**Kick-off memo: capo for electric guitars**

Stage and studio players want a guitar capo that they can move between songs without retuning. We will sell it as a middle-to-premium product, so cost matters, but feel and finish matter more. Plan for 20,000 a year.

**What it fits**
- Six-string necks, from the nut to the sixth fret: 42 to 47 mm wide.
- 20 to 26 mm from the tops of the strings to the back of the neck. The back is rounded.
- Fretboard radius 240 to 305 mm; strings 7 to 8 mm apart.

**What it must do**
- Hold every string down with up to 8 N, square to the fretboard, with a force that the player can set finely.
- Let a string that the player bends come back to pitch.
- Go on, come off and change position within seconds, on thick and thin necks alike.
- Need no more than 40 N from the hand for any action.
- Survive a strong hand that tightens it as far as it can.

**Limits**
- No more than 8 mm along the strings at the fretboard, where the fingers need the room.
- No more than 45 mm behind the neck when clamped.
- No more than 45 g, so that the headstock doesn't dip.
- Nothing hard may rest on the neck's lacquer.
- Whatever wears against the strings must be replaceable with simple tools.
- It lives in gig bags and sweaty hands, and gets wiped with a damp cloth. No product standard applies.

**Who makes it**
We are a guitar hardware firm with presses, lathes, mills, a plating line and an assembly bench. Regular suppliers do castings, plastic and rubber mouldings, sintered parts, springs, wire forms, heat treatment, die-cut sheet and catalogue fasteners.

Please come back with a layout, a process for each piece, and an honest check against this list.

**Design reasoning**

**What the neck and the hand ask for**

1. **Loads.** Six strings at 8 N make 48 N; with a tenth in hand I size for 53 N. I take a strong hand on a small knob as 0.2 N m. With friction of 0.15, thread and shoulder together act like a 1 mm lever, so the overload is 0.2 / 0.001 = 200 N.

2. **Travel.** Neck depths differ by 6 mm, and the capo also needs slack to go on. I aim for about 11 mm.

**A closed frame round the neck**

3. **Frame, not clamp.** A one-sided clamp is quick, but its bar is a cantilever. A steel bar 1.5 x 4.7 mm on edge, 50 mm long, would droop 53 x 50³ / (8 x 2.73 million) = 0.30 mm at its tip. Held at both ends it sags about 0.04 mm. So a yoke passes behind the neck, a hinged bar closes over the strings, and a central screw pushes a saddle against the neck. The pull is central and doesn't drag the strings sideways.

4. **Two arms and a casting.** A single bent yoke would be simplest, but the quick-release button needs an 8 mm bore and the wire is only 2.8 mm thick. An all-zinc yoke would creep, and the latch relies on the arms' spring. So two C45 arms, 2.8 x 6.35 mm, are cast into a zinc housing. Each has 9.4 mm in its wing, keyed by zinc through a 2.5 mm hole.

5. **Width.** The arms stand 50 mm apart. Two 1 mm felt liners leave 48 mm for a 47 mm neck.

**Opening the frame without a loose part**

6. **Hinge.** The bar turns on a bought 1.6 mm spring pin, tight in the arm's fork and free in the bar's 1.65 mm hole. Pushed out, it releases the bar and its pads.

7. **Latch.** A ring on the bar's tip carries a boss that catches 0.65 mm deep in a notch in the arm's outer face. 25 degree ramps let it snap shut. Tooth and boss are undercut by 20 degrees, so string load seats the catch. I estimate 30 N on the thumb stud to free it. The arm then sees 30 x 36.4 / 8.3 = 132 MPa where it enters the housing, against a yield of at least 340 MPa for C45.

**Fast travel, fine force**

8. **Half nut in a button.** A plain nut at 1.25 mm pitch costs five turns between thin and thick necks. A cam lever has a fixed throw and needs resetting at each fret. Here a button carries three thread teeth below the screw, and a spring lifts them into mesh. Pressing the button frees the screw to slide; turning the knob sets the force.

9. **Release travel.** The teeth must drop 0.40 mm to clear the 6.35 mm screw; the button moves 0.8 mm. The spring's rate is about 2.2 N/mm, so it gives 3.3 N at rest and 5 N pressed.

10. **Buttress thread.** The square flank carries the clamping load without pushing the button down. The sloped flank, 35 degrees to the axis, cams the teeth down when the knob is pushed, so the screw clicks forward. The lead angle is atan(1.25 / (π x 5.98)) = 3.8 degrees, under the 5.7 degrees of friction at 0.1, so the setting stays.

**Touching lacquer and strings**

11. **Saddle.** A spring-steel V, 14 degrees each side, centres the capo on the rounded neck. It swivels on the screw, so it doesn't scrub, and wears a heat-shrink sleeve.

12. **Six pads, not one rubber strip.** A bent string would drag along soft rubber and stay there. Each string gets a hard acetal pad 6.9 mm wide, with a hollow 5.2 mm wide that leads it back. The pads float on a neoprene strip glued to the bar. Each can yield about 0.27 mm before the rubber fills its room. Set to a 254 mm radius, the outer pads are at most 0.13 mm off on the fretboards we must fit.

**How each piece is made at 20,000 a year**

- Housing: zinc, die cast round both arms; bores finished by cutting. Asks for 1 degree of draft and a parting through the screw's axis.
- Arms: bent from C45 flat wire, drilled and milled. One section throughout, and a 12 mm inside bend.
- Thumb stud: cold headed; a plain tail for riveting.
- Button: turned from free-cutting steel, cross drilled, threaded, milled open and case-hardened. Needs play for hardening and plating.
- Thumbscrew: mild steel, turned, threaded and knurled in one chucking, then drilled from the knob end in a second; thread case-hardened, tenon left soft to flare, bore masked so that its thin wall stays tough. Needs run-out grooves.
- Saddle plate: progressive die; hole then drilled out and countersunk.
- Bar: blanked from C45 strip, drilled, then hardened and tempered.
- Latch ring: metal injection moulded in 42CrMo4 and hardened, because its hooked boss can't be stamped.
- Pads: injection moulded; two slides meet in the window.
- Cushion and liners: cut on steel-rule dies.
- Button spring: coiled from music wire.
- Bought: spring pin, and heat-shrink tube that we cut and punch.

Visible steel and zinc are plated black nickel.

**Putting it together**

1. Cast the housing round the arms, finish the bores, set the tips to a gauge and plate the yoke.
2. Rivet the stud to the latch arm.
3. Drop in the spring and the greased button.
4. Hold the button down, slide the screw in from behind, let go, and check that it clicks and holds.
5. Put the saddle plate on the tenon and flare it, with a pin down the screw's bore to take the punch's blow. Thread the sleeve over one leg, then the other, and shrink it.
6. Push the ring onto the bar's tip and stake it. Glue on the cushion and thread on the pads from the hinge end.
7. Put the bar in the hinge fork and press in the pin.
8. Stick on the liners; try latch, hold and release on a dummy neck.

**Check against the memo**

- Neck width 47 mm: met, 48.0 mm between liners and about 47.1 mm with the latch squeezed to its full travel.
- Depth 20 to 26 mm: met. The saddle covers 17.9 to 29.2 mm, and all three teeth engage over the range asked.
- Fretboard radius: to be tested. The cushion has 0.27 mm to take up the 0.13 mm, but 8 N a string may already use most of it.
- String spacing: met from 7 to 8 mm, as the pads sit at 7.6 mm and slide. At 7 mm they still have 0.1 mm between them. Pads 7.3 mm wide would touch there, and the outer strings would sit 0.75 mm off centre, where the hollows pull them outward.
- 8 N a string, square to the fretboard, held cleanly on thick and thin strings: to be tested.
- Force set finely: not shown. The cushion's 0.27 mm passes in 0.27 / 1.25 = 0.22 turn of the knob. Force has to be measured against angle; if it climbs too fast, the cushion must be thicker or the pitch finer.
- Bent strings return to pitch: to be tested.
- Position change in seconds: to be tested.
- Hand force under 40 N: missed if the latch is freed while clamped; the rest is to be tested. Estimates are 30 N to free the latch with the saddle slack, 19 to 33 N to snap it shut, 6 to 19 N to push the screw and 53 x 1 / 4.85 = 11 N at the knob's rim. When clamped, half of the 53 N bears on the undercut, whose slope is 0.36; with friction of 0.15 it adds about 26.5 x (0.36 + 0.15) = 14 N, which makes 44 N. So the button has to be pressed first, to slacken the saddle.
- Strong hand: to be tested. At 200 N the bar sees about 270 MPa, but if grease brings friction down to 0.1, the same hand gives about 270 N and would take a bar of untreated C45 past its yield. So the bar is hardened and tempered: it then yields at about 490 MPa, against 270 x 270 / 200 = 365 MPa, but is harder to stake. The staked ring has to be loaded as well.
- 8 mm along the strings: met, 6.6 mm over ring and pin.
- 45 mm behind the neck: met, about 39 mm.
- 45 g: met by the sum, about 44 g, but a sample has to be weighed. Arms and screw are 23 g of it. With a solid screw the capo would weigh about 48 g. The 4.2 mm bore from the knob end takes off about 4 g, and 48 - 4 = 44 g, but it costs a second chucking and leaves a wall of 0.55 mm at the run-out grooves. At 270 N that wall carries about 33 MPa of thrust and at most 90 MPa of bending, as the teeth push from one side only; mild steel yields at 235 MPa. The pin down the bore keeps the flaring off it.
- Nothing hard on the lacquer: met when clamped, with 1 mm of felt and 0.6 mm of sleeve between. The fork tips are bare and pass a 47 mm neck with 1.5 mm a side as the capo goes on. Tilted, they can touch it, so they need a soft cover, which isn't in the model yet.
- Replaceable pads: met, by pushing out the pin.
- Sweat and wiping: to be tested. Nothing is sealed, and little nickel reaches the depth of the screw's bore, so that is oiled after plating. A screw washed dry can lock against a push; it then needs grease, or the button pressed.
- Cost: not costed.

One more point stays open: the bar's tip can wander 1.8 mm on its pin, and the latch fork gathers barely more. If the pivot wears, fingers must steer the bar home, so the bar needs a longer bearing on its pin before release.

design.py (build123d, millimetres) builds the pieces and their assembly, and ends with product, the parts list, where each made piece names the folder of its shop programs. Its other words: bodies: what moves as one, the first standing still; joins: how the copies of a body hold; joints: a tree, each at 0 in the pose drawn; after: joints that move first; holds_by: the pair that keeps a setting, or hand, or load; lifted: off the floor for this move; flexible: thin and springy; stops: copies that meet at the end of a range; springs: their two ends; order: each copy with the way it comes from, and how far; show: about six seconds of the product at work; set: formed after fitting; in_place: wound, tied or threaded where it sits; limbs: a latch, tab or flap that bends as part of its piece; yearly: how many are made in a year; spec: the ratings, loads, sizes and flows of such a product; turn: leaves its place by turning; aside: pushed off its place meanwhile.

FILE: design.py
"""Yoke capo for an electric guitar, with a push-button screw and six floating string pads.

The capo's own frame: x across the neck, y from the arms' tips toward the knob, z = 0 through the screw.
"""
from math import asin, atan2, degrees, pi, radians, sqrt, tan

from build123d import *


# Arms: cold-drawn flat wire, 1/4 in wide; a squeeze bends them inward to free the latch
INSIDE = 50  # the neck, both liners and room for the squeeze
ARM_T, ARM_H, ARM_EDGE = 2.8, 6.35, 0.4
LEG, BEND_R, SWEEP = 31.2, 12, 14
ROOT = 11.8  # straight end, most of it cast into the wing
KEY_D, KEY_AT = 2.5, 3.5  # the zinc runs through this hole
FORK_W, TIP_CHAMFER = 1.7, 0.6  # plated, the bar keeps 0.12 to 0.2 of play over its strip's tolerance
FORK_FLARE = 1.75  # each side of the latch fork's mouth: it gathers the bar, which wanders 1.8 aside on its pin
HINGE_FORK, LATCH_FORK = 5.6, 4.9  # depths of the forks; the bar can go 0.5 past its latch
# The tooth is undercut by HOOK: 0.36 of its load holds it on the ring's boss, and only 0.16 draws the arms' tips together
TOOTH, HOOK, RAMP, RAMP_DEEP = 2, 20, 25, 0.75
NOTCH_W, NOTCH_L, NOTCH_DEEP, NOTCH_CORNER = 2, 5.2, 1, 0.8  # seat of the ring's boss
PRELOAD = 0.15  # the free yoke is set to a gauge this much wider, so that the arm presses on the ring
ARM_X = (INSIDE + ARM_T) / 2
ARM_R = BEND_R + ARM_T / 2

# Thumb stud and liners
STUD_Y, STUD_D, STUD_H, STUD_EDGE = 8.4, 6.2, 1.7, 0.3
DISH_D, DISH_DEEP = 4.3, 0.2
RIVET_D, RIVET_HOLE, RIVET_HEAD = 2, 2.1, 3.2  # countersunk under the liner
LINER_L, LINER_W, LINER_T, LINER_Y = 25, 6, 1, 6.2
LINER_CORNER = 0.5

# Housing, cast round the roots of both arms
BOSS_Y, BOSS_D, BOSS_UP, BOSS_EDGE = 49.8, 11.4, 6.2, 0.9
CUP_D, CUP_DOWN = 5.5, 7.9  # cup under the boss that holds the spring
WING_H, WING_W, WING_FLARE, WING_EDGE = 10, 5.8, 22, 0.6
WING_SET = 2.4  # from the end of the arm's bend to the wing
MARK_D, MARK_DEEP, MARK_AT = 2.5, 0.1, 7  # ejector marks
DRAFT, BLEND = 1, 0.3
BUTTON_BORE, SCREW_BORE, PLAY = 8, 6.5, 0.15  # hardening and plating take half of the play
POCKET_D, POCKET_DOWN = 3.6, 7.1
SINK_D = 7.6  # leads the screw in and clears the knob's fillet

# Button: the spring lifts its half thread against the screw; pressed, it lets the screw slide
BUTTON_D, BUTTON_UP, BUTTON_EDGE = BUTTON_BORE - PLAY, 7.9, 0.3
BUTTON_DOWN, BUTTON_CHAMFER, PRESS = 4, 0.2, 0.8
NUT_BORE, NUT_END = 5.7, -0.8  # three case-hardened teeth, up to NUT_END; the screw's smooth neck runs in behind them
NUT_TOP = -2.25  # the teeth end 45 degrees up each side, so that a push on the knob cams them down
RELEASE_D, RELEASE_UP, RELEASE_CORNER = 6.6, 1, 1.6  # smooth window above the teeth
SPRING_D, SPRING_WIRE, SPRING_COILS, SPRING_FREE = 3.2, 0.35, 3, 4.6
SPRING_L = POCKET_DOWN - BUTTON_DOWN

# Thumbscrew, measured from the shoulder behind the saddle
SHOULDER_Y, SHOULDER_CHAMFER = 35.7, 0.2
SCREW_D = SCREW_BORE - PLAY
KNOB_AT, KNOB_L, KNOB_D, KNOB_CHAMFER = 29.8, 6.6, 9.7, 0.5
NECK_FILLET, KNURL_FROM = 0.6, 1.1  # the knob's front is left plain
KNURL_TEETH, KNURL_ROWS, KNURL_DEEP, KNURL_FLANK = 32, 6, 0.15, 60
# Buttress thread: the square flank carries the load, the sloped one clicks past the nut when the knob is pushed
PITCH, CORE_D, GROOVE_W = 1.25, 5.6, 0.5
CLICK_FLANK = 35  # degrees to the axis: flatter than the nut's flank, so that only the nut's crests ride on it
THREAD_FROM, TURNS, NUT_TURNS = 9.1, 10, 5
RELIEF_W, RELIEF_D, RELIEF_LEAD = 1.85, 5.3, 0.1
FLANK_PLAY = 0.02
# Only the tenon's hollow end is flared; the punch lands on the hollow's floor, and that sets the saddle's play
TENON_D, TENON_HEAD, TENON_BORE, TENON_SOLID = 3, 4.1, 2, 0.7
# Drilled from the knob end to save weight; a pin down the hole backs the punch that flares the tenon
DRILL_D, DRILL_TIP, DRILL_POINT = 4.2, 2.5, 118

# Saddle
PLATE_T, PLATE_H, PLATE_R, VEE, PLATE_LEG = 1.2, 9.6, 10, 14, 11.2
PLATE_CORNER = 2
SWIVEL_D, SWIVEL_SINK = 3.2, 4.4  # the flare leaves the plate 0.2 of play, sideways and endways
SLEEVE_WALL, SLEEVE_EDGE = 0.6, 1.1  # heat-shrink tube, as shrunk
SHRINK_R, SHRINK_L = 2.8, 1.8  # the ends draw in round the plate's corners, as far as the tube shrinks
DIMPLE_D, DIMPLE_DEEP = 2.2, 0.25  # it sinks in over the hollow tenon
# Punched 11.5 long and 13 across in the wide tube, the hole in its back passes both legs; shrunk, it leaves a lip behind each edge
SLEEVE_HOLE_L, SLEEVE_HOLE_H, SLEEVE_HOLE_R = 11.5, 7, 3  # as shrunk

# String bar, pin and latch ring
FRET_R = 254  # the pads' string faces lie on the fretboard's radius, 10 in
BAR_T, BAR_W, BAR_Y = 1.5, 4.7, 1.0
BAR_CORNER, TIP_W, TIP_L, TIP_R = 1, 3.4, 5.2, 2.2
STRAIGHT_X = -23  # the latch end runs straight from here
PIN_D, PIN_BORE, PIN_L, PIN_PROUD, PIVOT_D = 1.6, 1, 6.35, 0.2, 1.65
RING_D, RING_T, RING_EDGE = 6.5, 1.4, 0.55
CATCH, LUG_L, LUG_LAND = 0.65, 3.6, 0.4  # hooked boss behind the ring
LATCH_PLAY, LATCH_SPARE, RING_PLAY = 0.15, 0.32, 0.06
STAKE_W, STAKE_L, STAKE_H = 2.4, 0.35, 0.25  # burrs that hold the ring against the bar's shoulder

# Pads: each floats on the cushion, whose squeeze also keeps it in its place along the bar
STRINGS, STRING_PITCH = 6, 7.6
PAD_W, PAD_H, PAD_L, PAD_EDGE = 6.9, 5.5, 8.8, 0.6  # the pads can close up to strings 7 apart
HOLLOW_W, HOLLOW_DEEP = 5.2, 0.6
PAD_BACK, WINDOW_H, WINDOW_DRAFT = 0.85, 1.7, 0.5
CUSHION_W, CUSHION_L, SQUEEZE = 1.5, 45.6, 0.25  # square strip of neoprene, 40 Shore A, glued on the bar's edge
CUSHION_ROOM = 2.3  # the window widens so that the cushion can bulge
LEAD_L, LEAD_ANGLE = 0.9, 25  # lead-in at the window's mouths and on the cushion's ends

RELIEFS = [THREAD_FROM - RELIEF_LEAD + k * PITCH for k in (0, TURNS)]
NUT_FROM = SHOULDER_Y + THREAD_FROM + FLANK_PLAY - BOSS_Y  # square flank of the half nut's first groove
ALONG_SCREW = Rot(-90, 0, 90)  # z toward the knob, x downward
PAD_FACE = PAD_L - HOLLOW_DEEP - PAD_BACK - BAR_W / 2  # from the bar's middle to the string
BAR_R = FRET_R + PAD_FACE
PIN_ANGLE = degrees(asin(ARM_X / BAR_R))
STRAIGHT_ANGLE = degrees(asin(STRAIGHT_X / BAR_R))
RING_X = -ARM_X - ARM_T / 2
TOOTH_EDGE = Pos(-ARM_T / 2, TOOTH) * Rot(0, 0, -HOOK)  # x runs down the tooth's flank
RAMP_L = RAMP_DEEP / tan(radians(RAMP))
PAD_ANGLES = [degrees(STRING_PITCH / FRET_R) * (k - (STRINGS - 1) / 2) for k in range(STRINGS)]


def on_bar(angle):
    """The place on the bar's middle line, so many degrees from its centre."""
    return Pos(0, BAR_R) * Rot(0, 0, angle) * Pos(0, -BAR_R)


def on_root(side, along):
    """The place on an arm's root, so far from the end of its bend: x points to the right on both arms, y to the rear."""
    bend_centre = Pos(side * (ARM_X - ARM_R), LEG)
    return bend_centre * Rot(0, 0, -side * SWEEP) * Pos(-side * along, ARM_R)


PIN_Y = BAR_Y + on_bar(PIN_ANGLE).position.Y
TIP_Y = on_bar(STRAIGHT_ANGLE).position.Y + (TIP_W - BAR_W) / 2
LUG_AT = TOOTH + LATCH_PLAY - BAR_Y - TIP_Y  # foot of the boss's hook, from the ring's middle


def arm(side, fork):
    """A bent and forked arm, its tip at the origin; side is 1 at the hinge and -1 at the latch."""
    home = Pos(-side * ARM_X, 0)
    bend_end, root_end = [(home * on_root(side, along)).position for along in (0, ROOT)]
    with BuildPart() as part:
        with BuildLine():
            Line((0, 0), (0, LEG))
            TangentArc((0, LEG), bend_end, tangent=(0, 1))
            Line(bend_end, root_end)
        with BuildSketch(Plane.XZ):
            RectangleRounded(ARM_T, ARM_H, ARM_EDGE)
        sweep()
        Box(2 * ARM_T, 2 * fork, FORK_W, mode=Mode.SUBTRACT)
        with Locations(home * on_root(side, ROOT - KEY_AT) * Rot(90, 0, 0)):
            Cylinder(KEY_D / 2, 2 * ARM_T, mode=Mode.SUBTRACT)
    return part.part


def make_hinge_arm():
    with BuildPart() as part:
        add(arm(1, HINGE_FORK))
        with BuildSketch():
            with Locations((ARM_T / 2, 0)):
                RegularPolygon(TIP_CHAMFER, 4)
        extrude(amount=ARM_H, both=True, mode=Mode.SUBTRACT)
        with Locations((0, PIN_Y)):
            Hole(PIN_D / 2)
    return part.part


def make_latch_arm():
    with BuildPart() as part:
        add(arm(-1, LATCH_FORK))
        with BuildSketch():
            Polygon((-ARM_T / 2, 0), (RAMP_DEEP - ARM_T / 2, 0), (-ARM_T / 2, RAMP_L), align=None)
        extrude(amount=ARM_H, both=True, mode=Mode.SUBTRACT)
        with BuildSketch(Plane.YZ):
            RegularPolygon(FORK_W / 2 + FORK_FLARE, 4)
        extrude(amount=ARM_T, both=True, mode=Mode.SUBTRACT)
        with BuildSketch(Plane(TOOTH_EDGE * Plane.YZ.location)):
            with Locations((NOTCH_W / 2, 0)):
                RectangleRounded(NOTCH_W, NOTCH_L, NOTCH_CORNER)
        extrude(amount=NOTCH_DEEP, both=True, mode=Mode.SUBTRACT)
        with Locations(Plane.YZ.offset(ARM_T / 2) * Pos(STUD_Y, 0)):
            CounterSinkHole(RIVET_HOLE / 2, RIVET_HEAD / 2, ARM_T, 90)
    return part.part


def make_thumb_stud():
    """As riveted: the head stands on z = 0, the tail fills the arm's countersink."""
    sink = (RIVET_HEAD - RIVET_D) / 2
    with BuildPart() as part:
        with BuildSketch(Plane.XZ) as section:
            Polygon((0, -ARM_T), (RIVET_HEAD / 2, -ARM_T), (RIVET_D / 2, sink - ARM_T), (RIVET_D / 2, 0),
                    (STUD_D / 2, 0), (STUD_D / 2, STUD_H), (DISH_D / 2, STUD_H),
                    (DISH_D / 2 - DISH_DEEP / 2, STUD_H - DISH_DEEP), (0, STUD_H - DISH_DEEP), align=None)
            fillet(section.vertices().group_by(Axis.X)[-1], STUD_EDGE)
        revolve(axis=Axis.Z)
    return part.part


def make_liner():
    with BuildPart() as part:
        with BuildSketch():
            RectangleRounded(LINER_L, LINER_W, LINER_CORNER)
        extrude(amount=LINER_T)
    return part.part


def housing_body():
    """The housing's outside, its origin where the button's and the screw's axes cross."""
    wing_end = Pos(0, -BOSS_Y) * on_root(1, WING_SET)
    front, rear = [(wing_end * Pos(0, way * WING_W / 2)).position for way in (-1, 1)]
    lean = tan(radians(DRAFT))
    with BuildPart() as part:
        with BuildSketch():
            Polygon((0, front.Y + front.X * tan(radians(SWEEP))), (front.X, front.Y), (rear.X, rear.Y),
                    (0, rear.Y + rear.X * tan(radians(WING_FLARE))), align=None)
            mirror(about=Plane.YZ)
        extrude(amount=WING_H / 2, taper=DRAFT)
        fillet([e for e in part.edges() if e.center().Z > 1 and abs(e.center().X) > 1], WING_EDGE)
        with BuildSketch(Plane.XZ) as boss:
            Polygon((0, 0), (BOSS_D / 2, 0), (BOSS_D / 2 - lean * BOSS_UP, BOSS_UP), (0, BOSS_UP), align=None)
            fillet(boss.vertices().sort_by_distance((BOSS_D, BOSS_UP))[0], BOSS_EDGE)
        revolve(axis=Axis.Z)
        fillet([e for e in part.edges(Select.NEW) if e.center().Z > 0.1], BLEND)
        mirror(about=Plane.XY)
        with BuildSketch(Plane.XY.offset(-BOSS_UP)):
            Circle(CUP_D / 2)
        extrude(amount=BOSS_UP - CUP_DOWN, taper=DRAFT)
        fillet([e for e in part.edges().filter_by(GeomType.CIRCLE) if e.center().Z < 0.1 - BOSS_UP and e.radius < CUP_D / 2 + 0.1], WING_EDGE)
        with Locations([Pos(0, -BOSS_Y, WING_H / 2) * on_root(side, WING_SET + MARK_AT) for side in (-1, 1)]):
            Cylinder(MARK_D / 2, 2 * MARK_DEEP, mode=Mode.SUBTRACT)
    return part.part


def cast_in_arms():
    return [Pos(ARM_X, -BOSS_Y) * make_hinge_arm(), Pos(-ARM_X, -BOSS_Y) * make_latch_arm()]


def make_housing():
    body, arms = housing_body(), cast_in_arms()
    with BuildPart() as part:
        add(body)
        add(arms, mode=Mode.SUBTRACT)
        with Locations((0, 0, BOSS_UP)):
            CounterBoreHole(POCKET_D / 2, BUTTON_BORE / 2, BOSS_UP + BUTTON_DOWN + PRESS, BOSS_UP + POCKET_DOWN)
        with Locations(Rot(-90, 0, 0) * Pos(0, 0, BOSS_D / 2)):
            CounterSinkHole(SCREW_BORE / 2, SINK_D / 2, 2 * BOSS_D, 90)
    return part.part


def thread_turn(section):
    """One right-hand turn of a groove about z, from its section in (radius, z)."""
    with BuildPart() as part:
        with BuildLine():
            Helix(PITCH, PITCH, CORE_D / 2)
        with BuildSketch(Plane.XZ):
            Polygon(*section, align=None)
        sweep(is_frenet=True)
    return part.part


def make_button():
    """The cross hole runs along y: teeth below, a smooth window above them."""
    crest, root = NUT_BORE / 2 - 0.1, SCREW_BORE / 2
    turn = thread_turn([(crest, 0), (crest, crest - root - GROOVE_W), (root, -GROOVE_W), (root, 0)])
    with BuildPart() as part:
        with Locations((0, 0, -BUTTON_DOWN)):
            Cylinder(BUTTON_D / 2, BUTTON_DOWN + BUTTON_UP, align=(Align.CENTER, Align.CENTER, Align.MIN))
        fillet(part.edges().sort_by(Axis.Z)[-1], BUTTON_EDGE)
        chamfer(part.edges().sort_by(Axis.Z)[0], BUTTON_CHAMFER)
        with Locations(Rot(-90, 0, 0) * Pos(0, 0, BUTTON_BORE / 2)):
            CounterBoreHole(NUT_BORE / 2, RELEASE_D / 2, BUTTON_BORE / 2 - NUT_END, BUTTON_BORE)
        for k in range(NUT_TURNS):
            add(ALONG_SCREW * Pos(0, 0, NUT_FROM + k * PITCH) * turn, mode=Mode.SUBTRACT)
        with BuildSketch(Plane.XZ) as window:
            with Locations((0, NUT_TOP)):
                Rectangle(RELEASE_D, RELEASE_UP - NUT_TOP, align=(Align.CENTER, Align.MIN))
            fillet(window.vertices().group_by(Axis.Y)[0], RELEASE_CORNER)
            with Locations((0, RELEASE_UP)):
                Circle(RELEASE_D / 2)
        extrude(amount=BUTTON_BORE, both=True, mode=Mode.SUBTRACT)
    return part.part


def make_button_spring():
    with BuildPart() as part:
        with BuildSketch():
            Circle(SPRING_D / 2)
            Circle(SPRING_D / 2 - SPRING_WIRE, mode=Mode.SUBTRACT)
        extrude(amount=SPRING_L)
    return part.part


def knurl():
    """The knob's diamonds, in staggered rows."""
    core = KNOB_D / 2 - KNURL_DEEP
    step = (KNOB_L - KNURL_FROM - KNOB_CHAMFER) / (KNURL_ROWS + 1)
    fill, sunk = 0.95, 0.03
    wide, long = fill * pi * core / KNURL_TEETH, fill * step
    with BuildPart() as diamond:
        with BuildSketch(Plane.YZ.offset(core - sunk)):
            Polygon((wide, 0), (0, long), (-wide, 0), (0, -long))
        extrude(amount=KNURL_DEEP + sunk, taper=KNURL_FLANK)
    return [Pos(0, 0, KNOB_AT + KNURL_FROM + (row + 1) * step) * place * diamond.part
            for row in range(KNURL_ROWS) for place in PolarLocations(0, KNURL_TEETH, row * 180 / KNURL_TEETH)]


def thumbscrew(rim, rim_bore, tip):
    """Along z from the shoulder to the knob; the tenon's hollow end has these diameters at z = tip."""
    r, core, knob, c = SCREW_D / 2, CORE_D / 2, KNOB_D / 2, KNOB_CHAMFER
    plain, end, out = KNOB_AT + KNURL_FROM, KNOB_AT + KNOB_L, r + 0.1
    hole, hole_end = DRILL_D / 2, DRILL_TIP + DRILL_D / 2 / tan(radians(DRILL_POINT / 2))
    turn = thread_turn([(core, 0), (out, 0), (out, GROOVE_W + (out - core) / tan(radians(CLICK_FLANK))), (core, GROOVE_W)])
    diamonds = knurl()
    with BuildPart() as part:
        with BuildSketch(Plane.XZ) as section:
            Polygon((0, -TENON_SOLID), (TENON_BORE / 2, -TENON_SOLID), (rim_bore / 2, tip), (rim / 2, tip),
                    (TENON_D / 2, -TENON_SOLID), (TENON_D / 2, 0), (r - SHOULDER_CHAMFER, 0), (r, SHOULDER_CHAMFER), (r, KNOB_AT),
                    (knob - c, KNOB_AT), (knob, KNOB_AT + c), (knob, plain), (knob - KNURL_DEEP, plain + 0.1),
                    (knob - KNURL_DEEP, end - c - 0.1), (knob, end - c), (knob - c, end),
                    (hole + c, end), (hole, end - c), (hole, hole_end), (0, DRILL_TIP), align=None)
            fillet(section.vertices().sort_by_distance((r, KNOB_AT))[0], NECK_FILLET)
            with Locations([(RELIEF_D / 2, z) for z in RELIEFS]):
                Rectangle(r, RELIEF_W, align=Align.MIN, mode=Mode.SUBTRACT)
        revolve(axis=Axis.Z)
        for k in range(TURNS):
            add(Pos(0, 0, THREAD_FROM + k * PITCH) * turn, mode=Mode.SUBTRACT)
        add(diamonds)
    return part.part


def make_thumbscrew():
    """With its tenon flared in the saddle plate."""
    spread = TENON_HEAD - TENON_D
    return thumbscrew(TENON_HEAD, TENON_BORE + spread, -TENON_SOLID - spread / 2)


VEE_CENTRE = Pos(0, -PLATE_T - PLATE_R)
LEG_START = Plane(VEE_CENTRE * Rot(0, 0, -VEE) * Pos(0, PLATE_R + PLATE_T / 2) * Plane.YZ.location)


def half_vee(section, leg):
    """Half of the saddle's V, a bend and a straight leg; the plate's back touches the origin."""
    with BuildPart() as part:
        with BuildSketch(LEG_START):
            add(section)
        revolve(axis=Axis(VEE_CENTRE.position, (0, 0, 1)), revolution_arc=VEE)
        with BuildSketch(LEG_START):
            add(section)
        extrude(amount=leg)
    return part.part


def make_saddle_plate():
    half = half_vee(Rectangle(PLATE_T, PLATE_H), PLATE_LEG)
    with BuildPart() as part:
        add(half)
        end = part.faces().sort_by(Axis(LEG_START.origin, LEG_START.z_dir))[-1]
        fillet(end.edges().sort_by(SortBy.LENGTH)[:2], PLATE_CORNER)
        mirror(about=Plane.YZ)
        with Locations(Plane.XZ.offset(2 * PLATE_T)):
            CounterSinkHole(SWIVEL_D / 2, SWIVEL_SINK / 2 + PLATE_T, 3 * PLATE_T, 90)
    return part.part


def half_sleeve(inside):
    """Half of the sleeve's outside, or of its room."""
    thick, high = (PLATE_T, PLATE_H) if inside else (PLATE_T + 2 * SLEEVE_WALL, PLATE_H + 2 * SLEEVE_WALL)
    runs = [SHRINK_L * k / 4 for k in range(5)]
    heights = [high - 2 * (SHRINK_R - sqrt(SHRINK_R ** 2 - run ** 2)) for run in runs]
    sections = [Rectangle(thick, h) if inside else RectangleRounded(thick, h, SLEEVE_EDGE) for h in heights]
    half = half_vee(sections[0], PLATE_LEG - SHRINK_L)
    with BuildPart() as part:
        add(half)
        for run, section in zip(runs, sections):
            with BuildSketch(LEG_START.offset(PLATE_LEG - SHRINK_L + run)):
                add(section)
        loft()
    return part.part


def make_saddle_sleeve():
    half, room = half_sleeve(False), half_sleeve(True)
    dimple_r = (DIMPLE_D ** 2 / 4 + DIMPLE_DEEP ** 2) / (2 * DIMPLE_DEEP)
    with BuildPart() as part:
        add(half)
        add(room, mode=Mode.SUBTRACT)
        mirror(about=Plane.YZ)
        with BuildSketch(Plane.XZ.offset(TENON_SOLID + (TENON_HEAD - TENON_D) / 2)):
            RectangleRounded(SLEEVE_HOLE_L, SLEEVE_HOLE_H, SLEEVE_HOLE_R)
        extrude(amount=-2 * PLATE_T, mode=Mode.SUBTRACT)
        with Locations((0, DIMPLE_DEEP - dimple_r - PLATE_T - SLEEVE_WALL)):
            Sphere(dimple_r, mode=Mode.SUBTRACT)
    return part.part


def bar_outline():
    """The bar's blank: an arc on edge, with a straight end that narrows to a tip where the ring sits."""
    hinge_end = PIN_ANGLE + degrees(BAR_W / 2 / BAR_R)
    outer, inner = [[(on_bar(angle) * Pos(0, way * BAR_W / 2)).position for angle in (STRAIGHT_ANGLE, 0, hinge_end)]
                    for way in (-1, 1)]
    tip = [(RING_X - TIP_L, outer[0].Y), (RING_X - TIP_L, outer[0].Y + TIP_W)]
    with BuildSketch() as outline:
        with BuildLine():
            ThreePointArc(outer)
            Line(outer[-1], inner[-1])
            ThreePointArc(inner)
            Polyline(outer[0], *tip, (RING_X, tip[1][1]), (RING_X, inner[0].Y), inner[0])
        make_face()
        for corner, radius in ((outer[-1], BAR_CORNER), (inner[-1], BAR_CORNER), (tip[0], BAR_CORNER), (tip[1], TIP_R)):
            fillet(outline.vertices().sort_by_distance(corner)[0], radius)
    return outline.sketch

def bar_blank():
    outline = bar_outline()
    with BuildPart() as part:
        extrude(outline, amount=BAR_T / 2, both=True)
        with Locations(on_bar(PIN_ANGLE)):
            Hole(PIVOT_D / 2)
    return part.part


def make_string_bar():
    """As staked: on each face a chisel has raised a burr against the ring."""
    blank = bar_blank()
    with BuildPart() as part:
        add(blank)
        for foot, rise, mode in ((0, STAKE_H, Mode.ADD), (-STAKE_L, -STAKE_H, Mode.SUBTRACT)):
            with BuildSketch(Plane.XZ.shift_origin((RING_X - RING_T, 0, 0)).offset(-TIP_Y)):
                Polygon((foot, BAR_T / 2), (foot, BAR_T / 2 + rise), (foot - STAKE_L, BAR_T / 2), align=None)
                mirror(about=Plane.XZ)
            extrude(amount=STAKE_W / 2, both=True, dir=(0, 1, 0), mode=mode)
    return part.part

def ring_slot():
    """Room for the bar in the ring: its tip goes through, its shoulder stops on the inner face."""
    with BuildPart() as part:
        Box(TIP_W + 2 * RING_PLAY, BAR_T + 2 * RING_PLAY, 2 * RING_T)
        Box(RING_D, BAR_T + 2 * RING_PLAY, 2 * RING_D, align=(Align.CENTER, Align.CENTER, Align.MIN))
    return part.part


def make_latch_ring():
    """Its inner face lies on z = 0, with the boss standing on it; x runs toward the neck."""
    crest = LUG_AT - CATCH * tan(radians(HOOK))
    toe = crest + LUG_LAND + CATCH / tan(radians(RAMP))
    slot = ring_slot()
    with BuildPart() as part:
        Cylinder(RING_D / 2, RING_T, align=(Align.CENTER, Align.CENTER, Align.MAX))
        fillet(part.edges().filter_by(GeomType.CIRCLE), RING_EDGE)
        with BuildSketch(Plane.XZ):
            Polygon((LUG_AT, -RING_EDGE), (toe, -RING_EDGE), (toe, 0), (crest + LUG_LAND, CATCH), (crest, CATCH), (LUG_AT, 0), align=None)
        extrude(amount=LUG_L / 2, both=True)
        add(slot, mode=Mode.SUBTRACT)
    return part.part


def make_hinge_pin():
    with BuildPart() as part:
        Cylinder(PIN_D / 2, PIN_L)
        Hole(PIN_BORE / 2)
    return part.part


def make_cushion():
    def edge(length, height):
        return [(on_bar(way * degrees(length / 2 / BAR_R)) * Pos(0, BAR_W / 2 + height)).position for way in (-1, 0, 1)]

    seat, top = edge(CUSHION_L, 0), edge(CUSHION_L - 2 * LEAD_L, CUSHION_W)
    noses = edge(CUSHION_L, CUSHION_W - LEAD_L * tan(radians(LEAD_ANGLE)))
    with BuildPart() as part:
        with BuildSketch():
            with BuildLine():
                ThreePointArc(seat)
                ThreePointArc(top)
                for end in (0, -1):
                    Polyline(seat[end], noses[end], top[end])
            make_face()
        extrude(amount=BAR_T / 2, both=True)
    return part.part


def pad_body():
    """A pad's outside; the bar's middle line runs through the origin, the string lies toward +y."""
    back = -BAR_W / 2 - PAD_BACK
    hollow_r = (HOLLOW_W ** 2 / 4 + HOLLOW_DEEP ** 2) / (2 * HOLLOW_DEEP)
    with BuildPart() as part:
        with BuildSketch():
            with Locations((0, back + PAD_L / 2)):
                Rectangle(PAD_W, PAD_L)
            with Locations((0, PAD_FACE + hollow_r)):
                Circle(hollow_r, mode=Mode.SUBTRACT)
        extrude(amount=PAD_H / 2, both=True)
        fillet([e for e in part.edges().filter_by(Axis.Z) if abs(e.center().X) < PAD_W / 2 - 0.1], PAD_EDGE)
        fillet([e for e in part.edges() if max(abs(e.center().X) - PAD_W / 2, abs(e.center().Z) - PAD_H / 2) > -0.01], PAD_EDGE)
    return part.part


def pad_window():
    """Half of the window for bar and cushion, from the pad's middle to its +x side."""
    squeezed = CUSHION_W - SQUEEZE
    room = Pos((BAR_W + squeezed) / 2, 0) * Rectangle(squeezed, CUSHION_ROOM)
    with BuildPart() as part:
        with BuildSketch(Plane.YZ):
            Rectangle(BAR_W, WINDOW_H)
            add(room)
        extrude(amount=PAD_W / 2, taper=-WINDOW_DRAFT)
        with BuildSketch(Plane.YZ.offset(PAD_W / 2 - LEAD_L)):
            add(room)
        extrude(amount=LEAD_L, taper=-LEAD_ANGLE)
    return part.part


def make_string_pad():
    body, window = pad_body(), pad_window()
    with BuildPart() as part:
        add(body)
        add([window, window.mirror(Plane.YZ)], mode=Mode.SUBTRACT)
    return part.part


TILT = Rot(degrees(atan2(CUP_DOWN - ARM_H / 2, BOSS_Y - CUP_D / 2 + WING_EDGE)), 0, 0)
POSE = TILT * Pos(0, 0, ARM_H / 2)
BAR, BOSS, SADDLE = [POSE * Pos(0, y) for y in (BAR_Y, BOSS_Y, SHOULDER_Y)]

if __name__ == "__main__":
    pad, liner = make_string_pad(), make_liner()
    assembly = Compound(children=[
        BOSS * make_housing(),  # Housing-1
        POSE * Pos(ARM_X, 0) * make_hinge_arm(),  # Hinge arm-1
        POSE * Pos(-ARM_X, 0) * make_latch_arm(),  # Latch arm-1
        POSE * Pos(-ARM_X - ARM_T / 2, STUD_Y) * Rot(0, -90, 0) * make_thumb_stud(),  # Thumb stud-1
        *[POSE * Pos(side * INSIDE / 2, LINER_Y + LINER_L / 2) * Rot(0, -side * 90, 90) * liner for side in (-1, 1)],  # Liner
        BOSS * Pos(0, 0, -POCKET_DOWN) * make_button_spring(),  # Button spring-1
        BOSS * make_button(),  # Button-1
        SADDLE * ALONG_SCREW * make_thumbscrew(),  # Thumbscrew-1
        SADDLE * make_saddle_plate(),  # Saddle plate-1
        SADDLE * make_saddle_sleeve(),  # Saddle sleeve-1
        BAR * make_string_bar(),  # String bar-1
        BAR * Pos(RING_X, TIP_Y) * Plane.YZ.location * make_latch_ring(),  # Latch ring-1
        BAR * make_cushion(),  # Cushion-1
        *[BAR * on_bar(angle) * pad for angle in PAD_ANGLES],  # String pad
        POSE * Pos(ARM_X, PIN_Y, PIN_PROUD) * make_hinge_pin(),  # Hinge pin-1
    ])


def place(x, y, z=0):
    return list((POSE * Pos(x, y, z)).position)


def turns(count):
    """The screw turns in the saddle, which stays square to the neck."""
    return {"tighten": 360 * count, "swivel": -360 * count}


UP, DOWN, FORWARD, BACK = [list((TILT * Pos(way)).position) for way in ((0, 0, 1), (0, 0, -1), (0, -1, 0), (0, 1, 0))]
PADS = [f"String pad-{k + 1}" for k in range(STRINGS)]
ARM_ROOT = on_root(-1, WING_SET - 1).position
FLEX = degrees((CATCH + LATCH_SPARE) / (ARM_ROOT.Y - TOOTH))  # the squeeze that frees the ring
SCREW_IN = 360 * (SHOULDER_Y + KNOB_AT - BOSS_Y - BOSS_D / 2) / PITCH  # the knob meets the boss
SCREW_OUT = -360 * (PITCH + RELIEF_LEAD / 2) / PITCH  # the front journal meets the half nut
SHUT, OPEN = -0.25, 200  # the bar meets the floor of the squeezed latch arm's fork, or of the hinge arm's
OFF_BAR = 8  # degrees along the bar at which a pad is clear of its hinge end
STRING_LOAD, KNOB_TORQUE = 53, 0.2  # N on the strings in use; N m of a hand's full force, which gives 200 N
NICKEL = "#6a5b56 chrome"

product = {
    "name": "Yoke capo with push-button screw and six string pads",
    "yearly": 20000,
    "pieces": {
        "Housing": {"folder": "housing", "material": "zinc", "finish": NICKEL},
        "Hinge arm": {"folder": "hinge_arm", "material": "steel C45", "finish": NICKEL},
        "Latch arm": {"folder": "latch_arm", "material": "steel C45", "finish": NICKEL},
        "Thumb stud": {"folder": "thumb_stud", "material": "cold-heading steel C10C", "finish": NICKEL, "set": True},
        "Liner": {"folder": "liner", "material": "felt", "finish": "black felt"},
        "Button spring": {"folder": "button_spring", "material": "spring steel", "finish": "steel"},
        "Button": {"folder": "button", "material": "free-cutting steel 11SMnPb30", "finish": NICKEL},
        "Thumbscrew": {"folder": "thumbscrew", "material": "mild steel S235", "finish": NICKEL, "set": True},
        "Saddle plate": {"folder": "saddle_plate", "material": "spring steel", "finish": NICKEL},
        "Saddle sleeve": {"bought": "heat-shrink tube 18/6, black polyolefin, cut and punched", "material": "LDPE",
                          "finish": "#38383a rubber", "flexible": True},
        "String bar": {"folder": "string_bar", "material": "steel C45", "finish": NICKEL, "set": True},
        "Latch ring": {"folder": "latch_ring", "material": "alloy steel 42CrMo4", "finish": NICKEL},
        "Cushion": {"folder": "cushion", "material": "rubber CR", "finish": "black rubber"},
        "String pad": {"folder": "string_pad", "material": "acetal (POM)", "finish": "#38383a plastic"},
        "Hinge pin": {"bought": "spring pin 1/16 x 1/4 in", "material": "spring steel", "finish": NICKEL},
    },
    "bodies": {
        "yoke": ["Housing-1", "Hinge arm-1", "Latch arm-1"],
        "button": ["Button-1"],
        "screw": ["Thumbscrew-1"],
        "saddle": ["Saddle plate-1", "Saddle sleeve-1"],
        "bar": ["String bar-1", "Latch ring-1", "Cushion-1", *PADS],
    },
    "joins": [
        ["Housing-1", "Hinge arm-1", "overmould"], ["Housing-1", "Latch arm-1", "overmould"],
        ["Thumb stud-1", "Latch arm-1", "stake"], ["Hinge pin-1", "Hinge arm-1", "press"],
        ["Liner-1", "Latch arm-1", "glue"], ["Liner-2", "Hinge arm-1", "glue"],
        ["String bar-1", "Latch ring-1", "stake"], ["Cushion-1", "String bar-1", "glue"],
    ],
    "limbs": [{"name": "squeeze", "of": "Latch arm-1", "box": [[-ARM_T, -1, -ARM_H], [ARM_X + ARM_ROOT.X, BOSS_Y, ARM_H]],
               "at": place(*ARM_ROOT), "axis": UP, "range": [0, FLEX], "with": ["Thumb stud-1", "Liner-1"]}],
    "joints": [
        {"name": "press", "type": "slide", "on": "yoke", "moves": "button", "at": place(0, BOSS_Y), "axis": DOWN, "range": [0, PRESS]},
        {"name": "tighten", "type": "screw", "on": "yoke", "moves": "screw", "at": place(0, BOSS_Y), "axis": FORWARD, "pitch": PITCH,
         "range": [SCREW_OUT, SCREW_IN], "lifted": True},
        {"name": "swivel", "type": "hinge", "on": "screw", "moves": "saddle", "at": place(0, SHOULDER_Y), "axis": FORWARD, "lifted": True},
        {"name": "open", "type": "hinge", "on": "yoke", "moves": "bar", "at": place(ARM_X, PIN_Y), "axis": UP, "range": [SHUT, OPEN],
         "after": {"squeeze": FLEX}, "lifted": True, "holds_by": ["Latch ring-1", "Latch arm-1"]},
    ],
    "stops": [
        {"joint": "press", "at": 0, "between": ["Button-1", "Thumbscrew-1"]},
        {"joint": "press", "at": PRESS, "between": ["Button-1", "Housing-1"]},
        {"joint": "tighten", "at": SCREW_OUT, "between": ["Thumbscrew-1", "Button-1"]},
        {"joint": "tighten", "at": SCREW_IN, "between": ["Thumbscrew-1", "Housing-1"]},
        {"joint": "open", "at": SHUT, "between": ["String bar-1", "squeeze"]},
        {"joint": "open", "at": OPEN, "between": ["String bar-1", "Hinge arm-1"]},
    ],
    "springs": [{"copy": "Button spring-1", "from": ["yoke", place(0, BOSS_Y, -POCKET_DOWN)], "to": ["button", place(0, BOSS_Y, -BUTTON_DOWN)]}],
    "order": [
        {"put": ["Latch arm-1"]},
        {"put": ["Hinge arm-1"], "from": [1, 0, 0], "travel": 10},
        {"put": ["Housing-1"], "from": UP, "travel": 20},  # cast round both arms, which lie in its die
        {"put": ["Thumb stud-1"], "from": [-1, 0, 0], "travel": 10},
        {"put": ["Button spring-1"], "from": UP, "travel": 20},
        {"put": ["Button-1"], "from": UP, "travel": 20},  # greased on its side and its teeth
        {"put": ["Thumbscrew-1"], "from": BACK, "travel": 30, "aside": {"Button-1": [PRESS * v for v in DOWN]}},
        {"put": ["Saddle plate-1"], "from": FORWARD, "travel": 10},
        {"put": ["Saddle sleeve-1"], "in_place": "threaded"},  # over one leg, then the other, by its hole; then shrunk with hot air
        {"group": "bar", "steps": [
            {"put": ["String bar-1"]},
            {"put": ["Latch ring-1"], "from": [-1, 0, 0], "travel": 8},
            {"put": ["Cushion-1"], "from": BACK, "travel": 5},
            *[{"put": [name], "turn": {"at": place(0, BAR_Y + BAR_R), "axis": UP, "angle": OFF_BAR - angle}, "from": [1, 0, 0], "travel": 5}
              for name, angle in zip(PADS, PAD_ANGLES)]]},
        {"put": ["@bar"], "turn": {"at": place(ARM_X, PIN_Y), "axis": UP, "angle": 20}, "from": FORWARD, "travel": 15},
        {"put": ["Hinge pin-1"], "from": UP, "travel": 10},  # pushed out again, it lets worn pads be changed
        {"put": ["Liner-1", "Liner-2"], "from": UP, "travel": 10},
    ],
    "show": [
        {"move": {"squeeze": FLEX}, "seconds": 0.3},
        {"move": {"open": 110}, "seconds": 1},
        {"move": {"open": 0}, "seconds": 1},
        {"move": {"squeeze": 0}, "seconds": 0.2},
        {"move": turns(5), "seconds": 0.8},
        {"move": turns(6), "seconds": 1.2},
        {"move": turns(5.5), "seconds": 0.5},
        {"move": {"press": PRESS}, "seconds": 0.4},
        {"move": turns(0), "seconds": 0.4},
        {"move": {"press": 0}, "seconds": 0.3},
    ],
    "spec": {"grams": 45, "loads": [{"on": "Saddle plate-1", "newtons": STRING_LOAD, "way": BACK},
                                    {"on": "String bar-1", "newtons": STRING_LOAD, "way": FORWARD},
                                    {"joint": "tighten", "newton_metres": KNOB_TORQUE}]},
}
